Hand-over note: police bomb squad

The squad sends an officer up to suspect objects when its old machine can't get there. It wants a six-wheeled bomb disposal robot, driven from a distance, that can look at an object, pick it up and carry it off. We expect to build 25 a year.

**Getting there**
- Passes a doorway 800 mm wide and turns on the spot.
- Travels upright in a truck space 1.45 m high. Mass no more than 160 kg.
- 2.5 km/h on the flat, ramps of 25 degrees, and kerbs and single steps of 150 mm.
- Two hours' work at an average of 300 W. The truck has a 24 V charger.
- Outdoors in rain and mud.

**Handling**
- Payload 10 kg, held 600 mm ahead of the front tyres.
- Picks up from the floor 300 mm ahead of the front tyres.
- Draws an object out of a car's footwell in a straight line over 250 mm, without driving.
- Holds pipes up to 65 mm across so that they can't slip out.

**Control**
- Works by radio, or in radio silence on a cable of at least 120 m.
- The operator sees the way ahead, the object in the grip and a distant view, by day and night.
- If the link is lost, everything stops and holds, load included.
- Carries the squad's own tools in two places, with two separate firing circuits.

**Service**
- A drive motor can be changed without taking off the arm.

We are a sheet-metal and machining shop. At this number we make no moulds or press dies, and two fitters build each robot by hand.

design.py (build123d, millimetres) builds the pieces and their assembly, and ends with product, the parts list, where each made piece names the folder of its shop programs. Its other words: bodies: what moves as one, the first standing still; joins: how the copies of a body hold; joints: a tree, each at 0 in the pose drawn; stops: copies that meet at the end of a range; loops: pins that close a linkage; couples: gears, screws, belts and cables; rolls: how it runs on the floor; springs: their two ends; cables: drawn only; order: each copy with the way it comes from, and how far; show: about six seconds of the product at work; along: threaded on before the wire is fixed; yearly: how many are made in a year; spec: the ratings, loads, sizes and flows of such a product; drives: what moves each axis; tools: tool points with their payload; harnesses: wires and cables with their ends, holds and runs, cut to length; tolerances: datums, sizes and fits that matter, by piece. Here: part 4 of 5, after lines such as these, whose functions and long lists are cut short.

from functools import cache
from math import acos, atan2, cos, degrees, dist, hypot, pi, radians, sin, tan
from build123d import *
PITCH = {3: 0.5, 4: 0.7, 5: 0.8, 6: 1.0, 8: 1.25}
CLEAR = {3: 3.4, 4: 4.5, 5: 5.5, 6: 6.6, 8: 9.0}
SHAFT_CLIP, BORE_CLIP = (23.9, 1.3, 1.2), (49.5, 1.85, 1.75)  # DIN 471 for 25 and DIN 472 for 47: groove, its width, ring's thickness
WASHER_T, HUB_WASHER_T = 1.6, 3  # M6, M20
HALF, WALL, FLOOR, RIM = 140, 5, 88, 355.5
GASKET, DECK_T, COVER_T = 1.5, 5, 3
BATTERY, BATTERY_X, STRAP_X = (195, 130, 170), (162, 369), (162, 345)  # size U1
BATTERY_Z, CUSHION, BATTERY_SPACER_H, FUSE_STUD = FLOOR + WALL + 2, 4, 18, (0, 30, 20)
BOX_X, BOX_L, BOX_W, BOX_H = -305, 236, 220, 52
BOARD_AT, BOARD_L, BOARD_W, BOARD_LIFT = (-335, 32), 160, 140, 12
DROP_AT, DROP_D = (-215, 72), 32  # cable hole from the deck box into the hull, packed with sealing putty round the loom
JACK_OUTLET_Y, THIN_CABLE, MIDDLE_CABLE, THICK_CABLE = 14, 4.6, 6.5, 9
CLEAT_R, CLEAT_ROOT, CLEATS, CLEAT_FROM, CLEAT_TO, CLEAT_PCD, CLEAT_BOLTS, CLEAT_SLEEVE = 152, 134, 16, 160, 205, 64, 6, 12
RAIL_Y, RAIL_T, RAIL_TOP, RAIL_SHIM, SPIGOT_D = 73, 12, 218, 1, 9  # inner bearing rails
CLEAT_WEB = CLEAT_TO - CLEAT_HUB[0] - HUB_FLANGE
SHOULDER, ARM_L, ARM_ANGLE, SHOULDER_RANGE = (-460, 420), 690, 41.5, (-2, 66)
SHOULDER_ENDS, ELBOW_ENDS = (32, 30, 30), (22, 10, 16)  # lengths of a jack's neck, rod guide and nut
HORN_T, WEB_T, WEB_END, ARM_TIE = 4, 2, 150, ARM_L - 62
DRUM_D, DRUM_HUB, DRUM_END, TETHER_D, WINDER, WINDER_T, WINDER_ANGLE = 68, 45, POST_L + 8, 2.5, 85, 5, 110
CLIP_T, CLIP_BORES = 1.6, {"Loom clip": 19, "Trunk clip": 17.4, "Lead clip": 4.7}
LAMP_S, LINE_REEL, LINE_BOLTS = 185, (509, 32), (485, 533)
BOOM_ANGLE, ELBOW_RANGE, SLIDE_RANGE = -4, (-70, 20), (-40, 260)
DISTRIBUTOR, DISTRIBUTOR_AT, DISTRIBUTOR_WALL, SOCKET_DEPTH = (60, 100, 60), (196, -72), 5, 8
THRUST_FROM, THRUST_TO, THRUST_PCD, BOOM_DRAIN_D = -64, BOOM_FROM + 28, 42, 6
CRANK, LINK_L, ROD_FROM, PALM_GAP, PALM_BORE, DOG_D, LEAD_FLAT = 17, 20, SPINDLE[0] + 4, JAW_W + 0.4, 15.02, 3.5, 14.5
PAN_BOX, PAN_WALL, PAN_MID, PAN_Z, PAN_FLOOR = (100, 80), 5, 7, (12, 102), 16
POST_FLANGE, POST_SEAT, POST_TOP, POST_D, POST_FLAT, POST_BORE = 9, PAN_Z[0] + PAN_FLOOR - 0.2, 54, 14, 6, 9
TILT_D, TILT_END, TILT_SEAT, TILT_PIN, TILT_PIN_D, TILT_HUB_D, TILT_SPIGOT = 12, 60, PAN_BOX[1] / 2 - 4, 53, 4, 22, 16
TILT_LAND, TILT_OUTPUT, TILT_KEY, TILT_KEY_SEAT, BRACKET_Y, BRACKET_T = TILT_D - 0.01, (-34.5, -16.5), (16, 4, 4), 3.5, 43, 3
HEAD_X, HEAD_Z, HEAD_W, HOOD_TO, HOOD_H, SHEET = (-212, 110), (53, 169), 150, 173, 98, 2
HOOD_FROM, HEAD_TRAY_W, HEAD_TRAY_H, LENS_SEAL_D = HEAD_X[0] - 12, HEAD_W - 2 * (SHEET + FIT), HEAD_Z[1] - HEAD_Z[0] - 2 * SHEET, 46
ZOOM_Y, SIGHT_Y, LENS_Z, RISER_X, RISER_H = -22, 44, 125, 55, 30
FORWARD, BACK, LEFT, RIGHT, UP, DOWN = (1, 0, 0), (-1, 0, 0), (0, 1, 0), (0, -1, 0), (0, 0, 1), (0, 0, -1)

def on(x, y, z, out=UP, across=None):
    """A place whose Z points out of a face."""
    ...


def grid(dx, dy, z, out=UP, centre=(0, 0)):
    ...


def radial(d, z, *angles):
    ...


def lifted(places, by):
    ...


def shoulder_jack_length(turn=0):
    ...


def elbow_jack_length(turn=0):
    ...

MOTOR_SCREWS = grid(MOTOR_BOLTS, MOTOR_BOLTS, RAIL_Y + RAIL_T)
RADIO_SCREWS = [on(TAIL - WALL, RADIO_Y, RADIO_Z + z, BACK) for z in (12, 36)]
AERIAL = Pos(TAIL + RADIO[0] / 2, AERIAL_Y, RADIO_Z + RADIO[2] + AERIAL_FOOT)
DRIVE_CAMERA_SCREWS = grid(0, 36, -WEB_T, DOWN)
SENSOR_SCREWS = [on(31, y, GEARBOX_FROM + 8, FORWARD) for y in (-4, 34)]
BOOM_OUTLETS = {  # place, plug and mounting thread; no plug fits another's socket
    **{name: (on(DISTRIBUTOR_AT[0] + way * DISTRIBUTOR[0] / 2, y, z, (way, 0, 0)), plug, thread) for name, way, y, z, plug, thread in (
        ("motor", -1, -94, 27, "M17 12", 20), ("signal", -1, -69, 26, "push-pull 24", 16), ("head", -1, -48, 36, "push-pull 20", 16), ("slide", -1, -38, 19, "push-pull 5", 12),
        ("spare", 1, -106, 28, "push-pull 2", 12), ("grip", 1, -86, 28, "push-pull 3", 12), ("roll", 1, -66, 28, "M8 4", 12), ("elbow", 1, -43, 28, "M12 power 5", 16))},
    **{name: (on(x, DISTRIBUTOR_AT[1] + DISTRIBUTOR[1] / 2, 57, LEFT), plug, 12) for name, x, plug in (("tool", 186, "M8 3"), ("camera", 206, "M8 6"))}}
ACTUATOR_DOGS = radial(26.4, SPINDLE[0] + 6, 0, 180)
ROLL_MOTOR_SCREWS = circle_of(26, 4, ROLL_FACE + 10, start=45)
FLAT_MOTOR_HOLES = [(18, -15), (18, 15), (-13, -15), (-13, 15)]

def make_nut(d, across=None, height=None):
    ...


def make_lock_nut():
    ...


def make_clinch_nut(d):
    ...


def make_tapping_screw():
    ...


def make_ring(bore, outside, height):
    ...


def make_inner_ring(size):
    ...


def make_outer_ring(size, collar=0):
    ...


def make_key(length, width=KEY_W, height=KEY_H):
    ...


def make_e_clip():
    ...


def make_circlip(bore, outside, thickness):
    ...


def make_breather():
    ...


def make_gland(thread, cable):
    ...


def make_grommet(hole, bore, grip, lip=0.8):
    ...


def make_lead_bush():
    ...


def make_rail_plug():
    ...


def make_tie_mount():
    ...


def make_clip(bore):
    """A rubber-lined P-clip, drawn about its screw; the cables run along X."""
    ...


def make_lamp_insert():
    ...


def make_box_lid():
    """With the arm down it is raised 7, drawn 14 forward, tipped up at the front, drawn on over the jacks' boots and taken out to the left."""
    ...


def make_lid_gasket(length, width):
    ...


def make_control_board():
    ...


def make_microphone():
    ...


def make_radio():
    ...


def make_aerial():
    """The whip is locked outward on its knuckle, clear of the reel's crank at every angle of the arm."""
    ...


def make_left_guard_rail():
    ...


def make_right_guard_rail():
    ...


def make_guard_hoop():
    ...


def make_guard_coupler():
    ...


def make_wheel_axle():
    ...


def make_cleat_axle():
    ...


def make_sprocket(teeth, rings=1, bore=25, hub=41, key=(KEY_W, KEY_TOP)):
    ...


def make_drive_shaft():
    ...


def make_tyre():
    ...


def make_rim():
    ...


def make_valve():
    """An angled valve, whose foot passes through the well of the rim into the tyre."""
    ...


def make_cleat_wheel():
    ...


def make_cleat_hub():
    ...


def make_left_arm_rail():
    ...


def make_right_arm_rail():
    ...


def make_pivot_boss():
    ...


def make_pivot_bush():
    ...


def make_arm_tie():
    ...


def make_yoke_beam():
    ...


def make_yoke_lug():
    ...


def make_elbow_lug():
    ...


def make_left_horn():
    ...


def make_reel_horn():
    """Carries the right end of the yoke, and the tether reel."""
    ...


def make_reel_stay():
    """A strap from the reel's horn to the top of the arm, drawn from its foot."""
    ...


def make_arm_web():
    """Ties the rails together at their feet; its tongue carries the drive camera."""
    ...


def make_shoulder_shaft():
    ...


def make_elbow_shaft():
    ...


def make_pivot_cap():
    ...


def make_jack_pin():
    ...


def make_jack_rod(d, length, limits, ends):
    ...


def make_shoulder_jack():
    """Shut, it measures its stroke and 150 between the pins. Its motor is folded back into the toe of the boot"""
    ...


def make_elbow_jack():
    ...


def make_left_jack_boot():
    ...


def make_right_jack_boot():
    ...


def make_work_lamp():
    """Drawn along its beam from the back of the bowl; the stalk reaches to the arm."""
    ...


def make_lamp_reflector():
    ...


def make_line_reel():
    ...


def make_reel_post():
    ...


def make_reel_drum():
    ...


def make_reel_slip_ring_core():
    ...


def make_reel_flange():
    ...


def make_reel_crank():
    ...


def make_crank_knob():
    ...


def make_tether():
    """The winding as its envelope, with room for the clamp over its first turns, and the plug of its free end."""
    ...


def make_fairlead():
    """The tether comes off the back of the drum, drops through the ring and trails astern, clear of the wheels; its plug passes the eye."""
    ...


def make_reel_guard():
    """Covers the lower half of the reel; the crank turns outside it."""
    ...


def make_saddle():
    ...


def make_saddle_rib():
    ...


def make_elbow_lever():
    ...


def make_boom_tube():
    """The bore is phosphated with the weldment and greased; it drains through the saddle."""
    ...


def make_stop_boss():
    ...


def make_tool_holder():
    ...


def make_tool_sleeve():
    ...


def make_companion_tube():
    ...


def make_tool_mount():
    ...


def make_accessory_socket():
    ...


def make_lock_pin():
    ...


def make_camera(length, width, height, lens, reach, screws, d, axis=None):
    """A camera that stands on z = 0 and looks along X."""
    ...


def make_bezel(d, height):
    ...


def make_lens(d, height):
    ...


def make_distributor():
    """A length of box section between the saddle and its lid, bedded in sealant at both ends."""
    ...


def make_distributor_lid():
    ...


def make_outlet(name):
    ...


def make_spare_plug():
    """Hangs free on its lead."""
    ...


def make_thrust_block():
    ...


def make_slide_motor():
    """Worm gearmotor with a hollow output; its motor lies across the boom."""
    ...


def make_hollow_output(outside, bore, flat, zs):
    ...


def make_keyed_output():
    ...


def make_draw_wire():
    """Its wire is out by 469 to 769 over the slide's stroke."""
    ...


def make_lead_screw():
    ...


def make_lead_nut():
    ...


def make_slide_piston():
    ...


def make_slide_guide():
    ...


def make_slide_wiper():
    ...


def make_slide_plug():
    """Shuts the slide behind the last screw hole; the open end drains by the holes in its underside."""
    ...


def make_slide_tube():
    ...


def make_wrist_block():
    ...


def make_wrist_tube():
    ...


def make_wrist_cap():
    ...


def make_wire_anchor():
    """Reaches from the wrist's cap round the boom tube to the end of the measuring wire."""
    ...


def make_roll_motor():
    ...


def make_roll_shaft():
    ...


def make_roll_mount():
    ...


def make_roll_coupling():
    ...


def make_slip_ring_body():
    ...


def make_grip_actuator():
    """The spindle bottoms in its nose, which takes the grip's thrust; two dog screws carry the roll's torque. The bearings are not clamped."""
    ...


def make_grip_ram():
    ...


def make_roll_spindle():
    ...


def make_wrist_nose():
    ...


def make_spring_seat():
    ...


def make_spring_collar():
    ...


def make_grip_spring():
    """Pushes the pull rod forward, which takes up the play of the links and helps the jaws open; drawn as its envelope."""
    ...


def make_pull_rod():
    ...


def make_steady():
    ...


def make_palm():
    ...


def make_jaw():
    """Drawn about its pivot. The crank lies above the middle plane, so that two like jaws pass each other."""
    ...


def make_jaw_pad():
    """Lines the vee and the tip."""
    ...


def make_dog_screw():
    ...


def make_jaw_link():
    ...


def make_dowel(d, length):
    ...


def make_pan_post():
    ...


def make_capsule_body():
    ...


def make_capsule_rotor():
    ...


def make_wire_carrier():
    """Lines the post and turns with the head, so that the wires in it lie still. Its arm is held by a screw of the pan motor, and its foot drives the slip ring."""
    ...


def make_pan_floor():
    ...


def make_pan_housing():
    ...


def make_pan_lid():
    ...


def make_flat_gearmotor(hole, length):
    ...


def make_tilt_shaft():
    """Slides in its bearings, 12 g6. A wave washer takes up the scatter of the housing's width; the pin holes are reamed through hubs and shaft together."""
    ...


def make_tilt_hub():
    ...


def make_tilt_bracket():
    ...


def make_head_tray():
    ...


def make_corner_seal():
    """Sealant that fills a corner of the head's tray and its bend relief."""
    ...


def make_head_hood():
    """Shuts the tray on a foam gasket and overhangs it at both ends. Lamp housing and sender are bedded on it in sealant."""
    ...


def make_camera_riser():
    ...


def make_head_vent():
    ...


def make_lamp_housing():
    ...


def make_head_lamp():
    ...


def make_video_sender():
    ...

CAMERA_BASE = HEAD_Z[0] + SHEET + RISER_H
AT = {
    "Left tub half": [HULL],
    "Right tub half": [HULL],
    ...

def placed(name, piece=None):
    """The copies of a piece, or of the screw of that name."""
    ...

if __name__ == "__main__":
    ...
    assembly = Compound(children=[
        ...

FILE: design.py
        *placed("Box grommet", make_grommet(DROP_D, DROP_D - 6, SHEET + DECK_T)),  # Box grommet
        *placed("Board standoff", make_ring(3, 4.2, BOARD_LIFT)),  # Board standoff
        *placed("Control board", make_control_board()),  # Control board
        *placed("Board screw"),  # Board screw
        *placed("Small gland", make_gland(12, THIN_CABLE + 0.1)),  # Small gland
        *placed("Cable gland", make_gland(12, MIDDLE_CABLE + 0.1)),  # Cable gland
        *placed("Box breather", make_breather()),  # Box breather
        *placed("Gland nut", make_nut(12, 15, 3)),  # Gland nut
        *placed("Trunk gland", make_gland(16, THICK_CABLE + 0.1)),  # Trunk gland
        *placed("Trunk gland nut", make_nut(16, 19, 3)),  # Trunk gland nut
        *placed("Box lid", make_box_lid()),  # Box lid
        *placed("Lid gasket", make_lid_gasket(BOX_L, BOX_W)),  # Lid gasket
        *placed("Lid screw"),  # Lid screw
        *placed("Lid nut", make_clinch_nut(4)),  # Lid nut
        *placed("Microphone", make_microphone()),  # Microphone
        *placed("Microphone nut", make_nut(8)),  # Microphone nut
        *placed("Radio", make_radio()),  # Radio
        *placed("Aerial", make_aerial()),  # Aerial
        *placed("Radio screw"),  # Radio screw
        *placed("Left guard rail", make_left_guard_rail()),  # Left guard rail
        *placed("Right guard rail", make_right_guard_rail()),  # Right guard rail
        *placed("Rail plug", make_rail_plug()),  # Rail plug
        *placed("Guard hoop", make_guard_hoop()),  # Guard hoop
        *placed("Fairlead", make_fairlead()),  # Fairlead
        *placed("Guard coupler", make_guard_coupler()),  # Guard coupler
        *placed("Coupler screw"),  # Coupler screw
        *placed("Guard bolt"),  # Guard bolt
        *placed("Guard nut", make_lock_nut()),  # Guard nut
        *placed("Shoulder shaft", make_shoulder_shaft()),  # Shoulder shaft
        *placed("Wheel axle", make_wheel_axle()),  # Wheel axle
        *placed("Cleat axle", make_cleat_axle()),  # Cleat axle
        *placed("Wall bearing inner", make_inner_ring("6005")),  # Wall bearing inner
        *placed("Rail bearing inner", make_inner_ring("6004")),  # Rail bearing inner
        *placed("Axle circlip", make_circlip(SHAFT_CLIP[0], 30, SHAFT_CLIP[2])),  # Axle circlip
        *placed("Hub washer", make_ring(21, 37, HUB_WASHER_T)),  # Hub washer
        *placed("Hub nut", make_nut(20)),  # Hub nut
        *placed("Sprocket key", make_key(40)),  # Sprocket key
        *placed("Wheel key", make_key(40)),  # Wheel key
        *placed("Cleat key", make_key(32)),  # Cleat key
        *placed("End sprocket", make_sprocket(14)),  # End sprocket
        *placed("Double sprocket", make_sprocket(14, 2)),  # Double sprocket
        *placed("Large sprocket", make_sprocket(20)),  # Large sprocket
        *placed("Motor sprocket", make_sprocket(10, 1, 17, 28, (5, 10.8))),  # Motor sprocket
        *placed("Sprocket screw"),  # Sprocket screw
        *placed("Left drive shaft", make_drive_shaft()),  # Left drive shaft
        *placed("Right drive shaft", make_drive_shaft()),  # Right drive shaft
        *placed("Tyre", make_tyre()),  # Tyre
        *placed("Rim", make_rim()),  # Rim
        *placed("Valve", make_valve()),  # Valve
        *placed("Cleat wheel", make_cleat_wheel()),  # Cleat wheel
        *placed("Cleat hub", make_cleat_hub()),  # Cleat hub
        *placed("Cleat sleeve", make_ring(6.4, CLEAT_SLEEVE, CLEAT_WEB)),  # Cleat sleeve
        *placed("Cleat washer", make_ring(6.4, 18, WASHER_T)),  # Cleat washer
        *placed("Cleat screw"),  # Cleat screw
        *placed("Tie mount", make_tie_mount()),  # Tie mount
        *placed("Pivot cap", make_pivot_cap()),  # Pivot cap
        *placed("Cap screw"),  # Cap screw
        *placed("Jack pin", make_jack_pin()),  # Jack pin
        *placed("Pin clip", make_e_clip()),  # Pin clip
        *placed("Shoulder jack", make_shoulder_jack()),  # Shoulder jack
        *placed("Shoulder jack rod", make_jack_rod(20, shoulder_jack_length, SHOULDER_RANGE, SHOULDER_ENDS)),  # Shoulder jack rod
        *placed("Left jack boot", make_left_jack_boot()),  # Left jack boot
        *placed("Right jack boot", make_right_jack_boot()),  # Right jack boot
        *placed("Boot liner", make_ring(25.4, 30.2, 22)),  # Boot liner
        *placed("Boot clamp", make_ring(33.4, 35, 16)),  # Boot clamp
        *placed("Elbow jack", make_elbow_jack()),  # Elbow jack
        *placed("Elbow jack rod", make_jack_rod(26, elbow_jack_length, ELBOW_RANGE, ELBOW_ENDS)),  # Elbow jack rod
        *placed("Left arm rail", make_left_arm_rail()),  # Left arm rail
        *placed("Right arm rail", make_right_arm_rail()),  # Right arm rail
        *placed("Pivot boss", make_pivot_boss()),  # Pivot boss
        *placed("Pivot bush", make_pivot_bush()),  # Pivot bush
        *placed("Arm tie", make_arm_tie()),  # Arm tie
        *placed("Arm web", make_arm_web()),  # Arm web
        *placed("Left horn", make_left_horn()),  # Left horn
        *placed("Reel horn", make_reel_horn()),  # Reel horn
        *placed("Yoke beam", make_yoke_beam()),  # Yoke beam
        *placed("Yoke lug", make_yoke_lug()),  # Yoke lug
        *placed("Elbow lug", make_elbow_lug()),  # Elbow lug
        *placed("Reel stay", make_reel_stay()),  # Reel stay
        *placed("Reel post", make_reel_post()),  # Reel post
        *placed("Post screw"),  # Post screw
        *placed("Reel guard", make_reel_guard()),  # Reel guard
        *placed("Drag washer", make_ring(13, 24, 0.7)),  # Drag washer
        *placed("Reel washer", make_ring(6.6, 22, SHEET)),  # Reel washer
        *placed("Reel slip ring core", make_reel_slip_ring_core()),  # Reel slip ring core
        *placed("Work lamp", make_work_lamp()),  # Work lamp
        *placed("Lamp reflector", make_lamp_reflector()),  # Lamp reflector
        *placed("Line reel", make_line_reel()),  # Line reel
        *placed("Arm bolt"),  # Arm bolt
        *placed("Drive camera", make_camera(64, 62, 48, 26, 10, lifted(DRIVE_CAMERA_SCREWS, -WEB_T), 4)),  # Drive camera
        *placed("Drive camera screw"),  # Drive camera screw
        *placed("Loom clip", make_clip(CLIP_BORES["Loom clip"])),  # Loom clip
        *placed("Trunk clip", make_clip(CLIP_BORES["Trunk clip"])),  # Trunk clip
        *placed("Lead clip", make_clip(CLIP_BORES["Lead clip"])),  # Lead clip
        *placed("Clip screw", make_tapping_screw()),  # Clip screw
        *placed("Horn clip screw"),  # Horn clip screw
        *placed("Reel drum", make_reel_drum()),  # Reel drum
        *placed("Reel flange", make_reel_flange()),  # Reel flange
        *placed("Drum screw"),  # Drum screw
        *placed("Reel slip ring body", make_slip_ring_body()),  # Reel slip ring body
        *placed("Ring set screw"),  # Ring set screw
        *placed("Tether", make_tether()),  # Tether
        *placed("Tether clamp", make_ring(DRUM_D + 2 * TETHER_D, DRUM_D + 2 * TETHER_D + 1.6, 9)),  # Tether clamp
        *placed("Reel crank", make_reel_crank()),  # Reel crank
        *placed("Crank screw"),  # Crank screw
        *placed("Crank knob", make_crank_knob()),  # Crank knob
        *placed("Saddle", make_saddle()),  # Saddle
        *placed("Saddle rib", make_saddle_rib()),  # Saddle rib
        *placed("Elbow lever", make_elbow_lever()),  # Elbow lever
        *placed("Boom tube", make_boom_tube()),  # Boom tube
        *placed("Tool holder", make_tool_holder()),  # Tool holder
        *placed("Companion tube", make_companion_tube()),  # Companion tube
        *placed("Elbow shaft", make_elbow_shaft()),  # Elbow shaft
        *placed("Tool sleeve", make_tool_sleeve()),  # Tool sleeve
        *placed("Sleeve screw"),  # Sleeve screw
        *placed("Tool mount", make_tool_mount()),  # Tool mount
        *placed("Mount screw"),  # Mount screw

        *placed("Accessory socket", make_accessory_socket()),  # Accessory socket
        *placed("Socket screw"),  # Socket screw
        *placed("Lock pin", make_lock_pin()),  # Lock pin
        *placed("Claw camera", make_camera(116, 56, 56, 42, 12, grid(60, 0, 0, DOWN), 5)),  # Claw camera
        *placed("Claw camera bezel", make_bezel(54, 16)),  # Claw camera bezel
        *placed("Claw camera glass", make_lens(34, 3)),  # Claw camera glass
        *placed("Claw camera screw"),  # Claw camera screw
        *placed("Distributor", make_distributor()),  # Distributor
        *placed("Distributor lid", make_distributor_lid()),  # Distributor lid
        *placed("Motor outlet", make_outlet("motor")),  # Motor outlet
        *placed("Signal outlet", make_outlet("signal")),  # Signal outlet
        *placed("Head outlet", make_outlet("head")),  # Head outlet
        *placed("Slide outlet", make_outlet("slide")),  # Slide outlet
        *placed("Spare outlet", make_outlet("spare")),  # Spare outlet
        *placed("Grip outlet", make_outlet("grip")),  # Grip outlet
        *placed("Roll outlet", make_outlet("roll")),  # Roll outlet
        *placed("Elbow outlet", make_outlet("elbow")),  # Elbow outlet
        *placed("Camera outlet", make_outlet("camera")),  # Camera outlet
        *placed("Tool outlet", make_outlet("tool")),  # Tool outlet
        *placed("Distributor screw"),  # Distributor screw
        *placed("Spare plug", make_spare_plug()),  # Spare plug
        *placed("Thrust block", make_thrust_block()),  # Thrust block
        *placed("Thrust screw"),  # Thrust screw
        *placed("Thrust seal", make_ring(14, 20, 3)),  # Thrust seal
        *placed("Thrust bearing outer", make_outer_ring("6000")),  # Thrust bearing outer
        *placed("Slide motor", make_slide_motor()),  # Slide motor
        *placed("Slide motor screw"),  # Slide motor screw
        *placed("Draw wire sensor", make_draw_wire()),  # Draw wire sensor
        *placed("Sensor screw"),  # Sensor screw
        *placed("Slide guide", make_slide_guide()),  # Slide guide
        *placed("Slide wiper", make_slide_wiper()),  # Slide wiper
        *placed("Guide screw"),  # Guide screw
        *placed("Stop boss", make_stop_boss()),  # Stop boss
        *placed("Stop screw"),  # Stop screw
        *placed("Lead screw", make_lead_screw()),  # Lead screw
        *placed("Thrust bearing inner", make_inner_ring("6000")),  # Thrust bearing inner
        *placed("Thrust nut", make_nut(10)),  # Thrust nut
        *placed("Slide motor output", make_hollow_output(16, 8, 3, (THRUST_FROM - 29.9, THRUST_FROM - 9))),  # Slide motor output
        *placed("Slide tube", make_slide_tube()),  # Slide tube
        *placed("Slide plug", make_slide_plug()),  # Slide plug
        *placed("Slide piston", make_slide_piston()),  # Slide piston
        *placed("Piston screw"),  # Piston screw
        *placed("Lead nut", make_lead_nut()),  # Lead nut
        *placed("Lead nut screw"),  # Lead nut screw
        *placed("Wrist block", make_wrist_block()),  # Wrist block
        *placed("Wrist tube", make_wrist_tube()),  # Wrist tube
        *placed("Wrist nose", make_wrist_nose()),  # Wrist nose
        *placed("Wrist screw"),  # Wrist screw
        *placed("Wrist seal", make_ring(15, 24, 5)),  # Wrist seal
        *placed("Lead bush", make_lead_bush()),  # Lead bush
        *placed("Wrist cap", make_wrist_cap()),  # Wrist cap
        *placed("Wire anchor", make_wire_anchor()),  # Wire anchor
        *placed("Anchor screw"),  # Anchor screw
        *placed("Roll mount", make_roll_mount()),  # Roll mount
        *placed("Wrist tube screw"),  # Wrist tube screw
        *placed("Roll motor", make_roll_motor()),  # Roll motor
        *placed("Roll motor screw"),  # Roll motor screw
        *placed("Wrist slip ring body", make_slip_ring_body()),  # Wrist slip ring body
        *placed("Slip ring screw"),  # Slip ring screw
        *placed("Steady", make_steady()),  # Steady
        *placed("Steady screw"),  # Steady screw
        *placed("Roll bearing outer", make_outer_ring("6902")),  # Roll bearing outer
        *placed("Roll shaft", make_roll_shaft()),  # Roll shaft
        *placed("Roll coupling", make_roll_coupling()),  # Roll coupling
        *placed("Roll pin", make_dowel(3, 18)),  # Roll pin
        *placed("Coupling pin", make_dowel(4, 18)),  # Coupling pin
        *placed("Wrist slip ring core", make_ring(12, 30, 20)),  # Wrist slip ring core
        *placed("Grip actuator", make_grip_actuator()),  # Grip actuator
        *placed("Roll spindle", make_roll_spindle()),  # Roll spindle
        *placed("Roll bearing inner", make_inner_ring("6902")),  # Roll bearing inner
        *placed("Spring seat", make_spring_seat()),  # Spring seat
        *placed("Grip spring", make_grip_spring()),  # Grip spring
        *placed("Palm shim", make_ring(15.1, 19, 2)),  # Palm shim
        *placed("Palm", make_palm()),  # Palm
        *placed("Palm screw", make_dog_screw()),  # Palm screw
        *placed("Actuator screw", make_dog_screw()),  # Actuator screw
        *placed("Wrist set screw"),  # Wrist set screw
        *placed("Jaw pivot", make_dowel(6, 24)),  # Jaw pivot
        *placed("Grip ram", make_grip_ram()),  # Grip ram
        *placed("Pull rod", make_pull_rod()),  # Pull rod
        *placed("Spring collar", make_spring_collar()),  # Spring collar
        *placed("Collar pin", make_dowel(3, 28)),  # Collar pin
        *placed("Rod pin", make_dowel(5, 16)),  # Rod pin
        *placed("Jaw", make_jaw()),  # Jaw
        *placed("Jaw pad", make_jaw_pad()),  # Jaw pad
        *placed("Crank pin", make_dowel(5, 8)),  # Crank pin
        *placed("Jaw link", make_jaw_link()),  # Jaw link
        *placed("Pan post", make_pan_post()),  # Pan post
        *placed("Pan bolt"),  # Pan bolt
        *placed("Pan bearing inner", make_inner_ring("6903")),  # Pan bearing inner
        *placed("Pan motor output", make_hollow_output(20, POST_D, POST_FLAT, (0, 18.5))),  # Pan motor output
        *placed("Pan nut", make_nut(POST_D, 17, 4)),  # Pan nut
        *placed("Pan slip ring body", make_capsule_body()),  # Pan slip ring body
        *placed("Pan slip ring rotor", make_capsule_rotor()),  # Pan slip ring rotor
        *placed("Capsule screw"),  # Capsule screw
        *placed("Wire carrier", make_wire_carrier()),  # Wire carrier
        *placed("Pan floor", make_pan_floor()),  # Pan floor
        *placed("Pan bearing outer", make_outer_ring("6903")),  # Pan bearing outer
        *placed("Pan motor", make_flat_gearmotor(CLEAR[3], 46)),  # Pan motor
        *placed("Pan motor screw"),  # Pan motor screw
        *placed("Pan housing", make_pan_housing()),  # Pan housing
        *placed("Pan floor screw"),  # Pan floor screw
        *placed("Tilt motor", make_flat_gearmotor(3, 34)),  # Tilt motor
        *placed("Tilt motor screw"),  # Tilt motor screw
        *placed("Tilt bearing outer", make_outer_ring("6801", 23)),  # Tilt bearing outer
        *placed("Pan lid", make_pan_lid()),  # Pan lid
        *placed("Pan lid screw"),  # Pan lid screw
        *placed("Pan grommet", make_grommet(10, 5, PAN_WALL)),  # Pan grommet
        *placed("Tilt shaft", make_tilt_shaft()),  # Tilt shaft
        *placed("Tilt key", make_key(*TILT_KEY)),  # Tilt key
        *placed("Tilt motor output", make_keyed_output()),  # Tilt motor output
        *placed("Tilt bearing inner", make_inner_ring("6801")),  # Tilt bearing inner
        *placed("Tilt shim", make_ring(12.1, 15, 1)),  # Tilt shim
        *placed("Tilt wave washer", make_ring(12.2, 16, 1)),  # Tilt wave washer
        *placed("Tilt bracket", make_tilt_bracket()),  # Tilt bracket
        *placed("Tilt hub", make_tilt_hub()),  # Tilt hub
        *placed("Tilt pin", make_dowel(TILT_PIN_D, TILT_HUB_D)),  # Tilt pin
        *placed("Head tray", make_head_tray()),  # Head tray
        *placed("Corner seal", make_corner_seal()),  # Corner seal
        *placed("Bracket screw"),  # Bracket screw
        *placed("Bracket nut", make_clinch_nut(5)),  # Bracket nut
        *placed("Head grommet", make_grommet(10, 5, SHEET, 0.6)),  # Head grommet
        *placed("Camera riser", make_camera_riser()),  # Camera riser
        *placed("Zoom camera", make_camera(130, 66, 74, 54, 20, grid(24, 0, 0, DOWN, (RISER_X - 20, 0)), 5, LENS_Z - CAMERA_BASE)),  # Zoom camera
        *placed("Sighting camera", make_camera(64, 43, 64, 42, 70, grid(24, 0, 0, DOWN), 5, LENS_Z - CAMERA_BASE)),  # Sighting camera
        *placed("Camera screw"),  # Camera screw
        *placed("Lens grommet", make_grommet(LENS_SEAL_D, 41.5, SHEET)),  # Lens grommet
        *placed("Window bezel", make_bezel(72, 4)),  # Window bezel
        *placed("Window glass", make_lens(60, 3)),  # Window glass
        *placed("Head vent", make_head_vent()),  # Head vent
        *placed("Head hood", make_head_hood()),  # Head hood
        *placed("Hood gasket", make_lid_gasket(HEAD_X[1] - HEAD_X[0], HEAD_TRAY_W)),  # Hood gasket
        *placed("Hood screw"),  # Hood screw
        *placed("Hood nut", make_clinch_nut(4)),  # Hood nut
        *placed("Lamp housing", make_lamp_housing()),  # Lamp housing
        *placed("Lamp insert", make_lamp_insert()),  # Lamp insert
        *placed("Head lamp", make_head_lamp()),  # Head lamp
        *placed("Video sender", make_video_sender()),  # Video sender
        *placed("Top screw"),  # Top screw
    ])


# ================================================================ the product
SHEET_AL, BAR_AL = "aluminium 5052-H32", "aluminium 6061-T6"
MILD, ALLOY, STAINLESS, ACETAL = "structural steel S355", "alloy steel 42CrMo4", "stainless steel 303", "acetal (POM)"
GREY, PALE, BLACK = "#b4b7be paint", "#d6d6d6 paint", "#141317 paint"
BRIGHT, ANODISED, STEEL, ZINC, DARK = "aluminium", "#1b1a1e paint", "stainless steel", "zinc steel", "blackened steel"
PLASTIC, RUBBER = "black plastic", "black rubber"
# Jacks and gearmotors are bought units, which their makers fit with the stroke, shaft or socket ordered.
DRIVE_MOTOR = "right-angle DC gear motor 24 V 450 W 3000 rpm, gearbox 32:1, 36 N m at the output, spring-applied brake, suppressed"
SHOULDER_JACK = "linear actuator 24 V 4 A, ball screw 2.2 kN at 15 mm/s, stroke 255, with load brake, potentiometer, limit switches and suppressor"
ELBOW_DRIVE = "linear actuator 24 V 5 A, ball screw 4.4 kN at 11 mm/s, 15 unloaded, stroke 235, with load brake, potentiometer, limit switches and suppressor"
SLIDE_MOTOR = "worm gear motor 24 V 50 W, 400 rpm, 1.2 N m, hollow output, suppressed"
LEAD_SCREW = "lead screw Tr12x3 with machined end and flanged bronze nut"
ROLL_MOTOR = "planetary gear motor 32 mm 24 V 20 W, reinforced gearbox 700:1 with no-back load brake, 8 rpm, 8 N m, cross-drilled shaft, suppressed"
GRIP_DRIVE = "tubular linear actuator 32 mm 24 V 2.1 A, 40 W motor, self-locking screw 2.1 kN at 4 mm/s, stroke 20, suppressed"
PAN_DRIVE = "flat self-locking gear motor 24 V 8 W, 4.7 rpm, 4.5 N m, hollow output, with 360 degree Hall angle sensor and suppressor"
TILT_DRIVE = "flat self-locking gear motor 24 V 3 W, 1.3 rpm, 8 N m, hollow output, with potentiometer and suppressor"
WRIST_RING, TETHER_RING = "through-bore slip ring 12 x 36 x 20, 2 ways 5 A", "through-bore slip ring 12 x 36 x 20, 6 signal ways"
WORK_LAMP, CLAW_EYE, WINDOW = "work lamp PAR 36, 24 V 35 W", "sealed camera 12 V with ring light", "tinted glass window 60 in a bezel"
FOAM_TAPE = "self-adhesive EPDM foam tape 5 x 2"
ROLL_BEARING, TILT_BEARING = "ball bearing 6902-2RS", "flanged ball bearing F6801-2RS"
PAN_RING = "sealed capsule slip ring 22 x 42, 24 ways 2 A, gold contacts, AWG28 leads with three twisted pairs for video"


def spot(frame, x=0, y=0, z=0):
    return [round(v, 4) for v in (frame * Pos(x, y, z)).position]


def way(frame, direction=UP):
    return [round(v, 7) for v in (frame * Pos(*direction)).position - frame.position]


def female(d, depth, places, pitch=None):
    return [{"male": False, "d": d, "pitch": pitch or PITCH[d], "from": spot(at), "to": spot(at, z=-depth)} for at in places]


def male(d, pitch, start, end):
    return [{"male": True, "d": d, "pitch": pitch, "from": [0, 0, start], "to": [0, 0, end]}]


def made(material, finish, **more):
    return {"material": material, "finish": finish, **more}


def bought(name, finish=None, grams=None, material=None, **more):
    return {key: value for key, value in {"bought": name, "finish": finish, "grams": grams, "material": material, **more}.items() if value}


MADE = {
    "Left tub half": made(SHEET_AL, GREY),
    "Right tub half": made(SHEET_AL, GREY),
    "Nose plate": made(SHEET_AL, GREY),
    "Tail plate": made(SHEET_AL, GREY),
    "Belly hatch": made(SHEET_AL, GREY),
    "Hatch gasket": made("rubber NBR", RUBBER),
    "Battery pan": made(SHEET_AL, BRIGHT),
    "Battery spacer": made(BAR_AL, BRIGHT),
    "Nose pad": made(SHEET_AL, BRIGHT),
    "Nose cover": made(SHEET_AL, GREY),
    "Cover cheek": made(SHEET_AL, GREY),
    "Cross bar": made(BAR_AL, BRIGHT),
    "Seam bar": made(BAR_AL, BRIGHT),
    "Deck": made(SHEET_AL, GREY),
    "Jack lug": made(SHEET_AL, GREY),
    "Shoulder lug": made(SHEET_AL, GREY),
    "Left inner rail": made(BAR_AL, BRIGHT),
    "Right inner rail": made(BAR_AL, BRIGHT),
    "Rail spacer": made(BAR_AL, BRIGHT),
    "Axle housing": made(BAR_AL, BRIGHT),
    "Housing gasket": made("rubber NBR", RUBBER),
    "Battery strap": made(SHEET_AL, BRIGHT),
    "Power tray": made(SHEET_AL, BRIGHT),
    "Deck box": made(SHEET_AL, PALE),
    "Control board": made("FR4", "green paint"),
    "Box lid": made(SHEET_AL, PALE),
    "Left guard rail": made(MILD, PALE),
    "Right guard rail": made(MILD, PALE),
    "Guard hoop": made(MILD, PALE),
    "Guard coupler": made(BAR_AL, ANODISED),
    "Fairlead": made("PA12", PLASTIC),
    "Shoulder shaft": made(STAINLESS, STEEL),
    "Wheel axle": made("steel C45", ZINC),
    "Cleat axle": made("steel C45", ZINC),
    "Cleat wheel": made("HDPE", "#2b2827 plastic"),
    "Cleat hub": made(BAR_AL, ANODISED),
    "Pivot cap": made(SHEET_AL, BRIGHT),
    "Jack pin": made(STAINLESS, STEEL),
    "Left jack boot": made("PA12", "#8a4520 paint"),
    "Right jack boot": made("PA12", "#8a4520 paint"),
    "Left arm rail": made(MILD, BLACK),
    "Right arm rail": made(MILD, BLACK),
    "Pivot boss": made(MILD, BLACK),
    "Arm tie": made(MILD, BLACK),
    "Arm web": made(MILD, BLACK),
    "Left horn": made(MILD, BLACK),
    "Reel horn": made(MILD, BLACK),
    "Yoke beam": made(MILD, BLACK),
    "Yoke lug": made(MILD, BLACK),
    "Elbow lug": made(MILD, BLACK),
    "Reel stay": made(MILD, BLACK),
    "Reel post": made(STAINLESS, STEEL),
    "Reel guard": made(SHEET_AL, GREY),
    "Reel drum": made(ACETAL, PLASTIC),
    "Reel flange": made(SHEET_AL, BRIGHT),
    "Reel crank": made(SHEET_AL, GREY),
    "Saddle": made(MILD, BLACK),
    "Saddle rib": made(MILD, BLACK),
    "Elbow lever": made(MILD, BLACK),
    "Boom tube": made(MILD, BLACK),
    "Tool holder": made(MILD, BLACK),
    "Companion tube": made(MILD, BLACK),
    "Elbow shaft": made(STAINLESS, STEEL),
    "Tool sleeve": made(ACETAL, "white plastic"),
    "Tool mount": made(BAR_AL, BRIGHT),
    "Distributor": made(BAR_AL, ANODISED, threads=[hole for at, _, d in BOOM_OUTLETS.values() for hole in female(d, DISTRIBUTOR_WALL, [at], 1)]),
    "Distributor lid": made(SHEET_AL, ANODISED),
    "Thrust block": made(BAR_AL, ANODISED),
    "Slide guide": made(ACETAL, PLASTIC),
    "Slide wiper": made("rubber NBR", RUBBER),
    "Stop boss": made(MILD, BLACK),
    "Slide tube": made(MILD, DARK),
    "Slide piston": made("brass C360", "brass"),
    "Wrist block": made(BAR_AL, ANODISED),
    "Wrist tube": made(BAR_AL, ANODISED),
    "Wrist nose": made(BAR_AL, ANODISED),
    "Wrist cap": made(BAR_AL, ANODISED),
    "Wire anchor": made(SHEET_AL, ANODISED),
    "Roll mount": made(BAR_AL, BRIGHT),
    "Steady": made(BAR_AL, BRIGHT),
    "Roll coupling": made(STAINLESS, STEEL),
    "Roll spindle": made(ALLOY, "nickel"),
    "Spring seat": made(BAR_AL, ANODISED),
    "Grip spring": made("spring steel", DARK),
    "Palm": made("aluminium 7075-T6", ANODISED),
    "Pull rod": made(ALLOY, "nickel", threads=male(5, 0.8, ROD_FROM - 11, ROD_FROM - 2)),
    "Spring collar": made("brass C360", "brass"),
    "Jaw": made("aluminium 7075-T6", BRIGHT),
    "Jaw pad": made("rubber NBR", "#c9bdb4 rubber"),
    "Jaw link": made("stainless steel 304", STEEL),
    "Pan post": made(BAR_AL, ANODISED, threads=male(POST_D, 1, POST_TOP - 9, POST_TOP)),
    "Wire carrier": made("PA12", PLASTIC),
    "Pan floor": made(BAR_AL, ANODISED),
    "Pan housing": made(BAR_AL, ANODISED),
    "Pan lid": made(SHEET_AL, ANODISED),
    "Tilt shaft": made(STAINLESS, STEEL),
    "Tilt bracket": made(MILD, BLACK),
    "Tilt hub": made(MILD, BLACK),
    "Head tray": made(SHEET_AL, GREY),
    "Camera riser": made(ACETAL, PLASTIC),
    "Head hood": made(SHEET_AL, GREY),
    "Lamp housing": made("PA12", PLASTIC),
}
BOUGHT = {
    "Cover nut": bought("CLINCH M5"),
    "Hull vent": bought("cowl vent for a 32 hole, with grille, gasket and clamp ring", PLASTIC, 18),
    "Drain valve": bought("snap-in duckbill drain valve for a 12 hole, EPDM", RUBBER, 1.2, "rubber EPDM"),
    "Port plug": bought("blind grommet for a 10 hole, EPDM", "grey rubber", 0.9, "rubber EPDM"),
    "Chain port plug": bought("blind grommet for a 32 hole, EPDM", "grey rubber", 4.5, "rubber EPDM"),
    "Rim gasket": bought(FOAM_TAPE + ", 1 m", "grey rubber", 2, "foam"),
    "Deck gasket": bought(FOAM_TAPE + ", 280 long", "grey rubber", 0.5, "foam"),
    "Seam washer": bought("ISO7089 M6"),
    "Seam gasket": bought("self-adhesive EPDM foam tape 15 x 2.5", "grey rubber", 1.2, "foam"),
    "Nose gasket": bought("self-adhesive EPDM foam tape 3 x 2", "grey rubber", 0.3, "foam"),
    "Axle seal": bought("radial shaft seal 30x47x6 NBR", RUBBER, 12, "rubber NBR"),
    "Housing circlip": bought("circlip for bores DIN 472 47x1.75", DARK, 7, "spring steel", flexible=True),
    "Spacer washer": bought("bonded sealing washer 6.4 x 16", STEEL, 1.8),
    "Rail shim": bought("laminated peel shim washer 6.4 x 18 x 2, aluminium, peeled to fit", BRIGHT, 0.6),
    "Wall bearing outer": bought("BEARING 6005"),
    "Rail bearing outer": bought("BEARING 6004"),
    "Left drive motor": bought("left " + DRIVE_MOTOR, BLACK, 6500, threads=female(6, 16, lifted(MOTOR_SCREWS, -RAIL_T))),
    "Right drive motor": bought("right " + DRIVE_MOTOR, BLACK, 6500, threads=female(6, 16, lifted(MOTOR_SCREWS, -RAIL_T))),
    "Drive motor washer": bought("ISO7089 M6"),
    "Link chain": bought("roller chain ANSI 40, 44 links", DARK, 345),
    "Tensioner": bought("chain tension roller 36 x 38, polyamide on ball bearings, on a hexagon stud tapped M8, with an 8 socket in its end", PLASTIC, 120, threads=female(8, 21, [on(0, 0, RAIL_Y + RAIL_T, DOWN)])),
    "Tensioner bolt": bought("square-neck coach bolt DIN 603 M8x30, 8.8", ZINC, 18, threads=male(8, 1.25, -8, -30)),
    "Left motor chain": bought("roller chain ANSI 40, 32 links", DARK, 250),
    "Right motor chain": bought("roller chain ANSI 40, 32 links with joining link", DARK, 250),
    "Battery": bought("lithium iron phosphate battery U1 12.8 V 40 Ah for use in series, protection passing 70 A lasting and 120 A for 10 s, no charging below 0 C", "dark grey plastic", 5000, threads=female(6, 12, grid(0, 80, BATTERY[2] + 5, centre=(-80, 0)))),
    "Terminal fuse": bought("battery terminal fuse 58 V 100 A on its insulated bar", "red plastic", 45, threads=female(6, 12, [Pos(*FUSE_STUD)])),
    "Terminal cap": bought("push-on insulating cap for an M6 hexagon head", RUBBER, 1.3, "rubber"),
    "Battery cushion": bought("self-adhesive EPDM foam tape 20 x 6", RUBBER, 2.5, "foam"),
    "Tray nut": bought("CLINCH M5"),
    "Drive controller": bought("two-channel DC motor controller 24 V 2 x 60 A, limits set to 45 A, serial input", "#27509c paint", 400),
    "Contactor": bought("two-pole DC contactor 24 V 100 A with coil suppressor", PLASTIC, 350),
    "Fuse block": bought("fuse block 32 V: 70 A drive, 20 A axes, 5 A key, 7.5 A charge", "red plastic", 220),
    "Negative bus": bought("single-pole distribution block 125 A, two 16 mm2 and four 4 mm2 clamps", PLASTIC, 110),
    "Unit nut": bought("CLINCH M4"),
    "Stop button": bought("latching emergency stop button 22 mm IP65, with its clamp ring", "red plastic", 70),
    "Key switch": bought("key switch 22 mm IP65, with its clamp ring", "chrome", 80),
    "Arming switch": bought("key switch 22 mm IP65, keyed apart, key free only when off, with its clamp ring", "chrome", 80),
    "Charge socket": bought("two-pole charging socket 22 mm IP67 10 A, with cap and clamp ring", PLASTIC, 30),
    "Box grommet": bought("grommet 32 x 26 x 7", RUBBER, 5, "rubber"),
    "Board standoff": bought("STANDOFF M3x12"),
    "Small gland": bought("cable gland M12x1.5 IP68, for 3 to 5 mm", "nickel", 12, threads=male(12, 1.5, 0, -7)),
    "Cable gland": bought("cable gland M12x1.5 IP68, for 4 to 7 mm", "nickel", 12, threads=male(12, 1.5, 0, -7)),
    "Box breather": bought("membrane breather vent M12x1.5 IP67", PLASTIC, 3, threads=male(12, 1.5, 0, -7)),
    "Gland nut": bought("gland locknut M12x1.5", "nickel", 2, threads=female(12, 3, [Pos(0, 0, 3)], 1.5)),
    "Trunk gland": bought("cable gland M16x1.5 IP68", "nickel", 20, threads=male(16, 1.5, 0, -7)),
    "Trunk gland nut": bought("gland locknut M16x1.5", "nickel", 2.8, threads=female(16, 3, [Pos(0, 0, 3)], 1.5)),
    "Lid gasket": bought("self-adhesive EPDM foam tape 6 x 3", "grey rubber", 3, "foam"),
    "Lid nut": bought("CLINCH M4"),
    "Microphone": bought("weatherproof microphone with preamplifier 12 V, M8 stem", PALE, 45, threads=male(8, 1.25, 0, -8)),
    "Microphone nut": bought("ISO4035 M8"),
    "Radio": bought("radio modem 12 V with RS-485 and audio", PALE, 550, threads=female(5, 10, lifted(RADIO_SCREWS, -WALL)) + female(4, 10, [AERIAL])),
    "Aerial": bought("whip aerial with knuckle and M4 stud", DARK, 15, threads=male(4, 0.7, 0, -8)),
    "Rail plug": bought("ribbed rubber plug for tube 18 x 1.5", RUBBER, 2.5, "rubber"),
    "Guard nut": bought("ISO7040 M6"),
    "Wall bearing inner": bought("BEARING 6005"),
    "Rail bearing inner": bought("BEARING 6004"),
    "Axle circlip": bought("circlip for shafts DIN 471 25x1.2", DARK, 2, "spring steel", flexible=True),
    "Hub washer": bought("ISO7089 M20"),
    "Hub nut": bought("ISO4035 M20x1.5"),
    "Sprocket key": bought("parallel key DIN 6885 A 8x7x40", STEEL, 17),
    "Wheel key": bought("parallel key DIN 6885 A 8x7x40, stainless", STEEL, 17),
    "Cleat key": bought("parallel key DIN 6885 A 8x7x32, stainless", STEEL, 13),
    "Cleat sleeve": bought("stainless spacer sleeve 6.4 x 12 x 25", STEEL, 16),
    "Cleat washer": bought("large washer ISO 7093 M6", STEEL, 2.8),
    "End sprocket": bought("sprocket ANSI 40, 14 teeth, bore 25 with keyway", DARK, 200, threads=female(5, 8, radial(41, 3.7, 180))),
    "Double sprocket": bought("double single sprocket ANSI 40, 14 teeth, bore 25 with keyway", DARK, 400, threads=female(5, 8, radial(41, 3.7, 180))),
    "Large sprocket": bought("sprocket ANSI 40, 20 teeth, bore 25 with keyway", DARK, 350, threads=female(5, 8, radial(41, 3.7, 180))),
    "Motor sprocket": bought("sprocket ANSI 40, 10 teeth, bore 17 with keyway", DARK, 95, threads=female(5, 5.5, radial(28, 3.7, 180))),
    "Left drive shaft": bought("left " + DRIVE_MOTOR, STEEL, 300),
    "Right drive shaft": bought("right " + DRIVE_MOTOR, STEEL, 300),
    "Tyre": bought("knobby tyre 145/70-6", "#2e2a29 rubber", 1600, "rubber"),
    "Rim": bought("steel wheel 6 x 4.5 with keyed hub, bore 25", "#e2ddcf paint", 1250, "steel"),
    "Valve": bought("angled snap-in tyre valve", RUBBER, 8, "rubber"),
    "Tie mount": bought("self-adhesive cable tie mount 19 x 19", PLASTIC, 0.7, "PA6"),
    "Pin clip": bought("DIN6799 10"),
    "Shoulder jack": bought(SHOULDER_JACK, "aluminium", 1100),
    "Shoulder jack rod": bought(SHOULDER_JACK, "chrome", 350),
    "Boot liner": bought("rubber sleeve 25 x 30 x 22", RUBBER, 5, "rubber"),
    "Boot clamp": bought("stainless band clamp 32 to 35", STEEL, 10),
    "Elbow jack": bought(ELBOW_DRIVE, "#8d9394 paint", 2100),
    "Elbow jack rod": bought(ELBOW_DRIVE, "chrome", 500),
    "Pivot bush": bought("flanged sintered bronze bush 20x24x27", "bronze", 30, "sintered bronze"),
    "Drag washer": bought("wave spring washer 13x24x0.3, free height 2, 20 N at 0.7", STEEL, 0.8, "spring steel"),
    "Reel washer": bought("extra large washer ISO 7094 M6", STEEL, 5),
    "Reel slip ring core": bought(TETHER_RING, PLASTIC, 20),
    "Work lamp": bought(WORK_LAMP, "#d9d2c8 paint", 420, threads=female(6, 14, [on(-68, 22, 20, BACK)])),
    "Lamp reflector": bought(WORK_LAMP, "brass", 60),
    "Line reel": bought("spring-return reel with 15 m of pull line", "#b5b08a paint", 700, threads=female(6, 12, [on(s - LINE_REEL[0], -LINE_REEL[1], 0, DOWN) for s in LINE_BOLTS])),
    "Drive camera": bought("sealed wide-angle camera 12 V", BLACK, 200, threads=female(4, 12, lifted(DRIVE_CAMERA_SCREWS, -WEB_T))),
    "Loom clip": bought("rubber-lined P-clip 20", RUBBER, 5),
    "Trunk clip": bought("rubber-lined P-clip 18", RUBBER, 4.5),
    "Lead clip": bought("rubber-lined P-clip 5", RUBBER, 2.5),
    "Clip screw": bought("TAPPING 4.2x9.5"),
    "Reel slip ring body": bought(TETHER_RING, PLASTIC, 25),
    "Tether": bought("tether cable 2.5 mm, three twisted pairs and aramid, 150 m, wound, with its plug", "#c9c6c0 plastic", 1020),
    "Tether clamp": bought("coated stainless band clamp 70 to 75", STEEL, 14),
    "Crank knob": bought("cylindrical handle 14 x 35 with an M5 stud", "#e4dfa8 plastic", 12, threads=male(5, 0.8, 0, -WINDER_T - 1)),
    "Accessory socket": bought("sealed two-pole socket for a firing lead", "white plastic", 25),
    "Lock pin": bought("T-handle ball lock pin 6 x 30", STEEL, 40),
    "Claw camera": bought(CLAW_EYE, BLACK, 330, threads=female(5, 12, grid(60, 0, 0, DOWN))),
    "Claw camera bezel": bought(CLAW_EYE, "chrome", 20),
    "Claw camera glass": bought(CLAW_EYE, "#cdbfb8 plastic", 5),
    **{f"{name.title()} outlet": bought(f"sealed panel socket {plug}-pole with solder cups, thread M{d}x1", "nickel", d, threads=male(d, 1, 0, -SOCKET_DEPTH))
       for name, (_, plug, d) in BOOM_OUTLETS.items()},
    "Spare plug": bought("moulded two-pole firing plug on its lead", "#2f5fc0 plastic", 7),
    "Thrust bearing outer": bought("BEARING 6000"),
    "Thrust seal": bought("radial shaft seal 14x20x3 NBR", RUBBER, 1.4, "rubber NBR"),
    "Slide plug": bought("square rubber bung for tube 25 x 2, NBR", RUBBER, 11, "rubber NBR"),
    "Slide motor": bought(SLIDE_MOTOR, PALE, 950, threads=female(4, 10, lifted(SENSOR_SCREWS, -3))),
    "Draw wire sensor": bought("draw-wire potentiometer 1000 mm", "brass", 160),
    "Lead screw": bought(LEAD_SCREW, STEEL, 360, threads=male(10, 1, THRUST_FROM - 7, THRUST_FROM)),
    "Thrust bearing inner": bought("BEARING 6000"),
    "Thrust nut": bought("ISO4035 M10x1"),
    "Slide motor output": bought(SLIDE_MOTOR, STEEL, 30),
    "Lead nut": bought(LEAD_SCREW, "bronze", 55),
    "Wrist seal": bought("radial shaft seal 15x24x5 NBR", RUBBER, 3, "rubber NBR"),
    "Lead bush": bought("strain relief bush 9 x 3", RUBBER, 0.6, "rubber"),
    "Roll motor": bought(ROLL_MOTOR, STEEL, 400, threads=female(3, 8, lifted(ROLL_MOTOR_SCREWS, -10))),
    "Wrist slip ring body": bought(WRIST_RING, PLASTIC, 25, threads=female(4, 2.8, radial(35.8, 10, 180))),
    "Roll bearing outer": bought(ROLL_BEARING, STEEL, 11),
    "Roll shaft": bought(ROLL_MOTOR, STEEL, 15),
    "Roll pin": bought("hardened dowel pin ISO 8734 3x18", STEEL, 1),
    "Coupling pin": bought("ISO2338 4x18"),
    "Wrist slip ring core": bought(WRIST_RING, "brass", 20),
    "Grip actuator": bought(GRIP_DRIVE, STEEL, 560, threads=female(5, 8.5, lifted(ACTUATOR_DOGS, 2.8))),
    "Roll bearing inner": bought(ROLL_BEARING, STEEL, 5),
    "Palm shim": bought("support washer 15x19x2", STEEL, 2),
    **{name: bought("dog point set screw ISO 4028 M5x8 with thread lock", DARK, 0.8, threads=male(5, 0.8, 0, -5.5)) for name in ("Palm screw", "Actuator screw")},
    "Jaw pivot": bought("ISO2338 6x24"),
    "Grip ram": bought(GRIP_DRIVE, STEEL, 20, threads=female(5, 13, [Pos(0, 0, ROD_FROM)])),
    "Collar pin": bought("ISO2338 3x28"),
    "Rod pin": bought("ISO2338 5x16"),
    "Crank pin": bought("ISO2338 5x8"),
    "Pan bearing inner": bought("BEARING 6903"),
    "Pan motor output": bought(PAN_DRIVE, STEEL, 30),
    "Pan nut": bought("locknut M14x1, 17 across flats", STEEL, 3, threads=female(POST_D, 4, [Pos(0, 0, 4)], 1)),
    "Pan slip ring body": bought(PAN_RING, PLASTIC, 35),
    "Pan slip ring rotor": bought(PAN_RING, PLASTIC, 5),
    "Pan bearing outer": bought("BEARING 6903"),
    "Pan motor": bought(PAN_DRIVE, ZINC, 270),
    "Tilt motor": bought(TILT_DRIVE, ZINC, 260, threads=female(3, 18, [on(x, y, 0, DOWN) for x, y in FLAT_MOTOR_HOLES])),
    "Tilt bearing outer": bought(TILT_BEARING, STEEL, 4),
    "Pan grommet": bought("grommet 10 x 5 x 5", RUBBER, 1, "rubber"),
    "Tilt motor output": bought(TILT_DRIVE, STEEL, 30),
    "Tilt bearing inner": bought(TILT_BEARING, STEEL, 2),
    "Tilt shim": bought("shim washer 12x15x1", STEEL, 0.5),
    "Tilt wave washer": bought("stainless wave spring washer 12x16x0.25, free height 2.2, 60 N at 1", STEEL, 0.3, "stainless spring steel 301"),
    "Tilt key": bought("parallel key DIN 6885 A 4x4x16", STEEL, 2),
    "Tilt pin": bought("ISO2338 4x22"),
    "Corner seal": bought("bead of neutral-cure silicone sealant", "grey rubber", 4, "silicone"),
    "Lens grommet": bought("grommet 46 x 42 x 2, EPDM", RUBBER, 3, "rubber EPDM"),
    "Hood gasket": bought("self-adhesive EPDM foam tape 6 x 3, 920 long", "grey rubber", 3, "foam"),
    "Bracket nut": bought("CLINCH M5"),
    "Head grommet": bought("grommet 10 x 5 x 2", RUBBER, 1, "rubber"),
    "Zoom camera": bought("colour zoom camera block 12 V", PLASTIC, 450, threads=female(5, 12, grid(24, 0, 0, DOWN, (RISER_X - 20, 0)))),
    "Sighting camera": bought("sighting camera 12 V with sealed lens", PLASTIC, 300, threads=female(5, 12, grid(24, 0, 0, DOWN))),
    "Window bezel": bought(WINDOW, PALE, 10),
    "Window glass": bought(WINDOW, "clear", 20, "glass"),
    "Head vent": bought("self-adhesive membrane vent 20 x 22", PLASTIC, 2),
    "Hood nut": bought("CLINCH M4"),
    "Lamp insert": bought("INSERT M4x6"),
    "Head lamp": bought("sealed LED spot lamp 12 V 5 W", "#e6dfe0 paint", 90),
    "Video sender": bought("video transmitter 12 V in a plastic case, inner aerial", PLASTIC, 260, threads=female(4, 10, grid(48, 0, 0, DOWN))),
}


def copies(name, numbers=None):
    return [f"{name}-{n}" for n in numbers or range(1, len(AT[name]) + 1)]


def every(*names):
    """All copies of these pieces; the name of one copy or of a group stands for itself."""
    return [copy for name in names for copy in (copies(name) if name in AT else [name])]


def pairs(first, second, how):
    """Joins each copy of first to the copy of second that it belongs to."""
    a, b = every(first), every(second)
    return [[copy, b[k * len(b) // len(a)], how] for k, copy in enumerate(a)]


SIDE_NAMES = ("left", "right")
OUTLET_NAMES = [f"{name.title()} outlet" for name in BOOM_OUTLETS]
CLEAT_FASTENERS = ("Cleat sleeve", "Cleat washer", "Cleat screw")
AXLE_NAMES = [f"{side} {name}" for side in SIDE_NAMES for name in ("front wheel", "front cleats", "middle wheel", "rear cleats", "rear wheel")]


def axle_number(k):
    """Which of the six wheels, or of the four cleated wheels."""
    side, place = divmod(k, 5)
    return (2 if place % 2 else 3) * side + place // 2 + 1


def axle_copy(k):
    return f"{'Cleat' if k % 5 % 2 else 'Wheel'} axle-{axle_number(k)}"


def sprocket_copy(k):
    side, place = divmod(k, 5)
    return f"Double sprocket-{3 * side + place}" if 0 < place < 4 else f"End sprocket-{2 * side + place // 4 + 1}"


def cleat_set(n):
    return range(CLEAT_BOLTS * (n - 1) + 1, CLEAT_BOLTS * n + 1)


def axle_body(k):
    n, (side, place) = axle_number(k), divmod(k, 5)
    body = [axle_copy(k), sprocket_copy(k)]
    body += [f"{name}-{k + 1}" for name in ("Wall bearing inner", "Rail bearing inner", "Axle circlip", "Hub washer", "Hub nut", "Sprocket key", "Sprocket screw")]
    if place % 2:
        return body + [f"Cleat {name}-{n}" for name in ("key", "hub", "wheel")] + [copy for name in CLEAT_FASTENERS for copy in copies(name, cleat_set(n))]
    body += [f"{name}-{n}" for name in ("Wheel key", "Rim", "Tyre", "Valve")]
    return body + [f"Large sprocket-{side + 1}", f"Sprocket screw-{side + 11}"] * (place == 4)


BODIES = {
    "frame": ["Left tub half-1"],
    **{name: axle_body(k) for k, name in enumerate(AXLE_NAMES)},
    **{f"{side} motor": [f"{side.title()} drive shaft-1", f"Motor sprocket-{n}", f"Sprocket screw-{n + 12}"] for n, side in enumerate(SIDE_NAMES, 1)},
    **{f"{side} jack": [f"{side.title()} jack boot-1", *(f"{name}-{n}" for name in ("Shoulder jack", "Boot liner", "Boot clamp"))] for n, side in enumerate(SIDE_NAMES, 1)},
    **{f"{side} jack rod": [f"Shoulder jack rod-{n}"] for n, side in enumerate(SIDE_NAMES, 1)},
    **{f"{side} jaw": [f"{name}-{n}" for name in ("Jaw", "Jaw pad", "Crank pin")] for n, side in enumerate(SIDE_NAMES, 1)},
    **{f"{side} link": [f"Jaw link-{n}"] for n, side in enumerate(SIDE_NAMES, 1)},
    "elbow jack": ["Elbow jack-1"],
    "elbow jack rod": ["Elbow jack rod-1"],
    "arm": every("Left arm rail", "Right arm rail", "Pivot boss", "Pivot bush", "Arm tie", "Arm web", "Left horn", "Reel horn", "Yoke beam", "Yoke lug", "Elbow lug",
        "Reel stay", "Reel post", "Post screw", "Reel guard", "Drag washer", "Reel washer", "Reel slip ring core", "Work lamp", "Lamp reflector", "Line reel", "Arm bolt",
        "Drive camera", "Drive camera screw", "Loom clip", "Trunk clip", "Lead clip", "Clip screw", "Horn clip screw"),
    "reel": every("Reel drum", "Reel flange", "Drum screw", "Reel slip ring body", "Ring set screw", "Tether", "Tether clamp", "Reel crank", "Crank screw", "Crank knob"),
    "boom": every("Saddle", "Saddle rib", "Elbow lever", "Boom tube", "Tool holder", "Companion tube", "Elbow shaft", "Tool sleeve", "Sleeve screw",
        "Tool mount", "Mount screw", "Accessory socket", "Socket screw", "Lock pin", "Claw camera", "Claw camera bezel", "Claw camera glass",
        "Claw camera screw", "Distributor", "Distributor lid", *OUTLET_NAMES, "Distributor screw", "Spare plug", "Thrust block", "Thrust screw", "Thrust bearing outer", "Slide motor",
        "Slide motor screw", "Draw wire sensor", "Sensor screw", "Slide guide", "Guide screw", "Stop boss", "Stop screw", "Pan post", "Pan bolt",
        "Pan bearing inner", "Pan motor output", "Pan nut", "Pan slip ring body", "Capsule screw", "Thrust seal", "Slide wiper"),
    "lead screw": every("Lead screw", "Thrust bearing inner", "Thrust nut", "Slide motor output"),
    "slide": every("Slide tube", "Slide piston", "Piston screw", "Lead nut", "Lead nut screw", "Wrist block", "Wrist tube", "Wrist nose", "Wrist screw",
        "Wrist seal", "Lead bush", "Wrist cap", "Wire anchor", "Anchor screw", "Roll mount", "Wrist tube screw", "Roll motor", "Roll motor screw", "Wrist slip ring body", "Slip ring screw",
        "Steady", "Steady screw", "Roll bearing outer", "Slide plug"),
    "wrist": every("Roll shaft", "Roll coupling", "Roll pin", "Coupling pin", "Wrist slip ring core", "Grip actuator", "Roll spindle",
        "Roll bearing inner", "Spring seat", "Grip spring", "Palm shim", "Palm", "Palm screw", "Actuator screw", "Wrist set screw", "Jaw pivot"),
    "rod": every("Grip ram", "Pull rod", "Spring collar", "Collar pin", "Rod pin"),
    "pan": every("Pan floor", "Pan bearing outer", "Pan motor", "Pan motor screw", "Pan housing", "Pan floor screw", "Tilt motor", "Tilt motor screw",
        "Tilt bearing outer", "Pan lid", "Pan lid screw", "Pan grommet", "Pan slip ring rotor", "Wire carrier"),
    "head": every("Tilt shaft", "Tilt motor output", "Tilt bearing inner", "Tilt shim", "Tilt bracket", "Tilt hub", "Tilt pin", "Tilt key", "Tilt wave washer", "Head tray",
        "Bracket screw", "Bracket nut", "Head grommet", "Camera riser", "Zoom camera", "Sighting camera", "Camera screw", "Window bezel", "Window glass",
        "Head vent", "Head hood", "Hood screw", "Hood nut", "Lamp housing", "Lamp insert", "Head lamp", "Video sender", "Top screw", "Corner seal", "Lens grommet", "Hood gasket"),
}
BODIES["arm"] += copies("Jack pin", (3, 4, 5)) + copies("Pin clip", (3, 4, 5))
BODIES["boom"] += ["Jack pin-6", "Pin clip-6", "Tie mount-2", "Tie mount-4"] + copies("Pivot cap", (3, 4)) + copies("Cap screw", (3, 4))
BODIES["pan"] += ["Tie mount-3"]

# All welds are TIG: a butt weld along the keel, fillets elsewhere.
WELDS = [("Left tub half", "Right tub half"), *((plate, half) for plate in ("Nose plate", "Tail plate") for half in ("Left tub half", "Right tub half")),
         ("Cover cheek", "Nose cover"), ("Jack lug", "Deck"), ("Shoulder lug", "Deck"),
         *((f"Pivot boss-{n}", f"{'Left' if n < 3 else 'Right'} arm rail") for n in (1, 2, 3, 4)),
         *((name, rail) for name in ("Arm tie", "Arm web") for rail in ("Left arm rail", "Right arm rail")),
         ("Left horn", "Left arm rail"), ("Reel horn", "Right arm rail"), ("Yoke beam", "Left horn"), ("Yoke beam", "Reel horn"), ("Yoke lug", "Yoke beam"),
         ("Elbow lug", "Yoke beam"), ("Reel stay", "Right arm rail"), ("Reel stay", "Reel horn"), ("Saddle rib", "Saddle"), ("Elbow lever", "Saddle rib-1"), ("Elbow lever", "Saddle rib-2"),
         ("Boom tube", "Saddle"), ("Companion tube", "Saddle"), ("Tool holder", "Boom tube"), ("Stop boss", "Boom tube"), ("Tilt hub", "Tilt bracket")]
PRESSED = [("Wall bearing outer", "Axle housing"), ("Axle seal", "Axle housing"), ("Tyre", "Rim"), ("Valve", "Rim"), ("Board standoff", "Deck box"),
           *((f"Wall bearing inner-{k + 1}", axle_copy(k)) for k in range(10)),
           *((f"Rail bearing outer-{k + 1}", f"{SIDE_NAMES[k // 5].title()} inner rail") for k in range(10)),
           *zip(copies("Cover nut"), ["Cover cheek-1"] * 3 + ["Cover cheek-2"] * 3 + ["Nose cover"] * 2), ("Terminal cap", "Terminal bolt"),
           ("Pivot bush", "Pivot boss"), ("Tray nut", "Power tray"), ("Unit nut", "Power tray"), ("Lid nut", "Deck box"),
           ("Bracket nut", "Tilt bracket"), ("Hood nut", "Head tray"), ("Roll pin", "Roll coupling"),
           ("Roll bearing outer-1", "Wrist nose"), ("Roll bearing outer-2", "Steady"), ("Roll bearing inner-2", "Roll spindle"), ("Wrist seal", "Wrist nose"), ("Coupling pin", "Roll coupling"),
           ("Collar pin", "Spring collar"), ("Rod pin", "Pull rod"), ("Jaw pivot", "Palm"), ("Crank pin", "Jaw"),
           ("Pan bearing outer", "Pan floor"), ("Tilt bearing outer", "Pan housing"), ("Lamp insert", "Lamp housing"),
           ("Boot liner", "Shoulder jack"), ("Left jack boot", "Boot liner-1"), ("Right jack boot", "Boot liner-2"), ("Lead bush", "Wrist tube"),
           ("Rail plug-1", "Left guard rail"), ("Rail plug-2", "Right guard rail"), ("Thrust seal", "Thrust block"), ("Slide plug", "Slide tube"),
           ("Slide wiper", "Slide guide"), ("Tilt pin", "Tilt hub"), ("Tilt pin", "Tilt shaft")]
GLUED = [("Rim gasket-1", "Left tub half"), ("Rim gasket-2", "Right tub half"), ("Jaw pad", "Jaw"), ("Window bezel", "Head tray"), ("Head vent", "Head tray"), ("Head lamp", "Lamp housing"),
         ("Deck gasket", "Deck"), ("Seam gasket", "Seam bar"), ("Nose gasket", "Nose plate"), ("Lid gasket", "Box lid"), ("Battery cushion", "Battery strap"),
         ("Wrist slip ring core", "Roll coupling"), ("Wire carrier", "Pan slip ring rotor"), ("Corner seal", "Head tray"), ("Hood gasket", "Head hood"),
         *zip(copies("Tie mount"), ("Power tray", "Saddle", "Pan housing", "Companion tube", "Right tub half", "Right tub half", "Battery strap-1", "Battery strap-1", "Contactor"))]
CLAMPED = [("Stop button", "Tail plate"), ("Key switch", "Tail plate"), ("Arming switch", "Tail plate"), ("Charge socket", "Tail plate"),
           ("Hull vent-1", "Left tub half"), ("Hull vent-2", "Tail plate"), ("Tether clamp", "Tether"), ("Boot clamp-1", "Left jack boot"), ("Boot clamp-2", "Right jack boot")]
SNAPPED = [*((copy, f"{SIDE_NAMES[k // 4].title()} tub half") for name in ("Port plug", "Chain port plug") for k, copy in enumerate(copies(name))),  # their lips catch behind the sheet
           *zip(copies("Head grommet"), ("Head tray", "Head hood", "Head hood")), ("Lens grommet", "Head tray")]
JOINS = [join for how, listed in (("weld", WELDS), ("press", PRESSED), ("glue", GLUED), ("clamp", CLAMPED), ("snap", SNAPPED)) for a, b in listed for join in pairs(a, b, how)]
JOINS += [["Lock pin-1", "Companion tube-1", "snap"]]  # its balls lock it until its button is pushed


def joint(name, parent, frame, axis=RIGHT, limits=None, moves=None, kind="hinge", **more):
    return {"name": name, "type": kind, "on": parent, "moves": moves or name, "at": spot(frame), "axis": way(frame, axis), **({"range": list(limits)} if limits else {}), **more}


def jack_joints(name, parent, frame, length, limits):
    return [joint(name, parent, frame), joint(f"{name} rod", name, frame, FORWARD, [length(end) - length() for end in limits], kind="slide")]
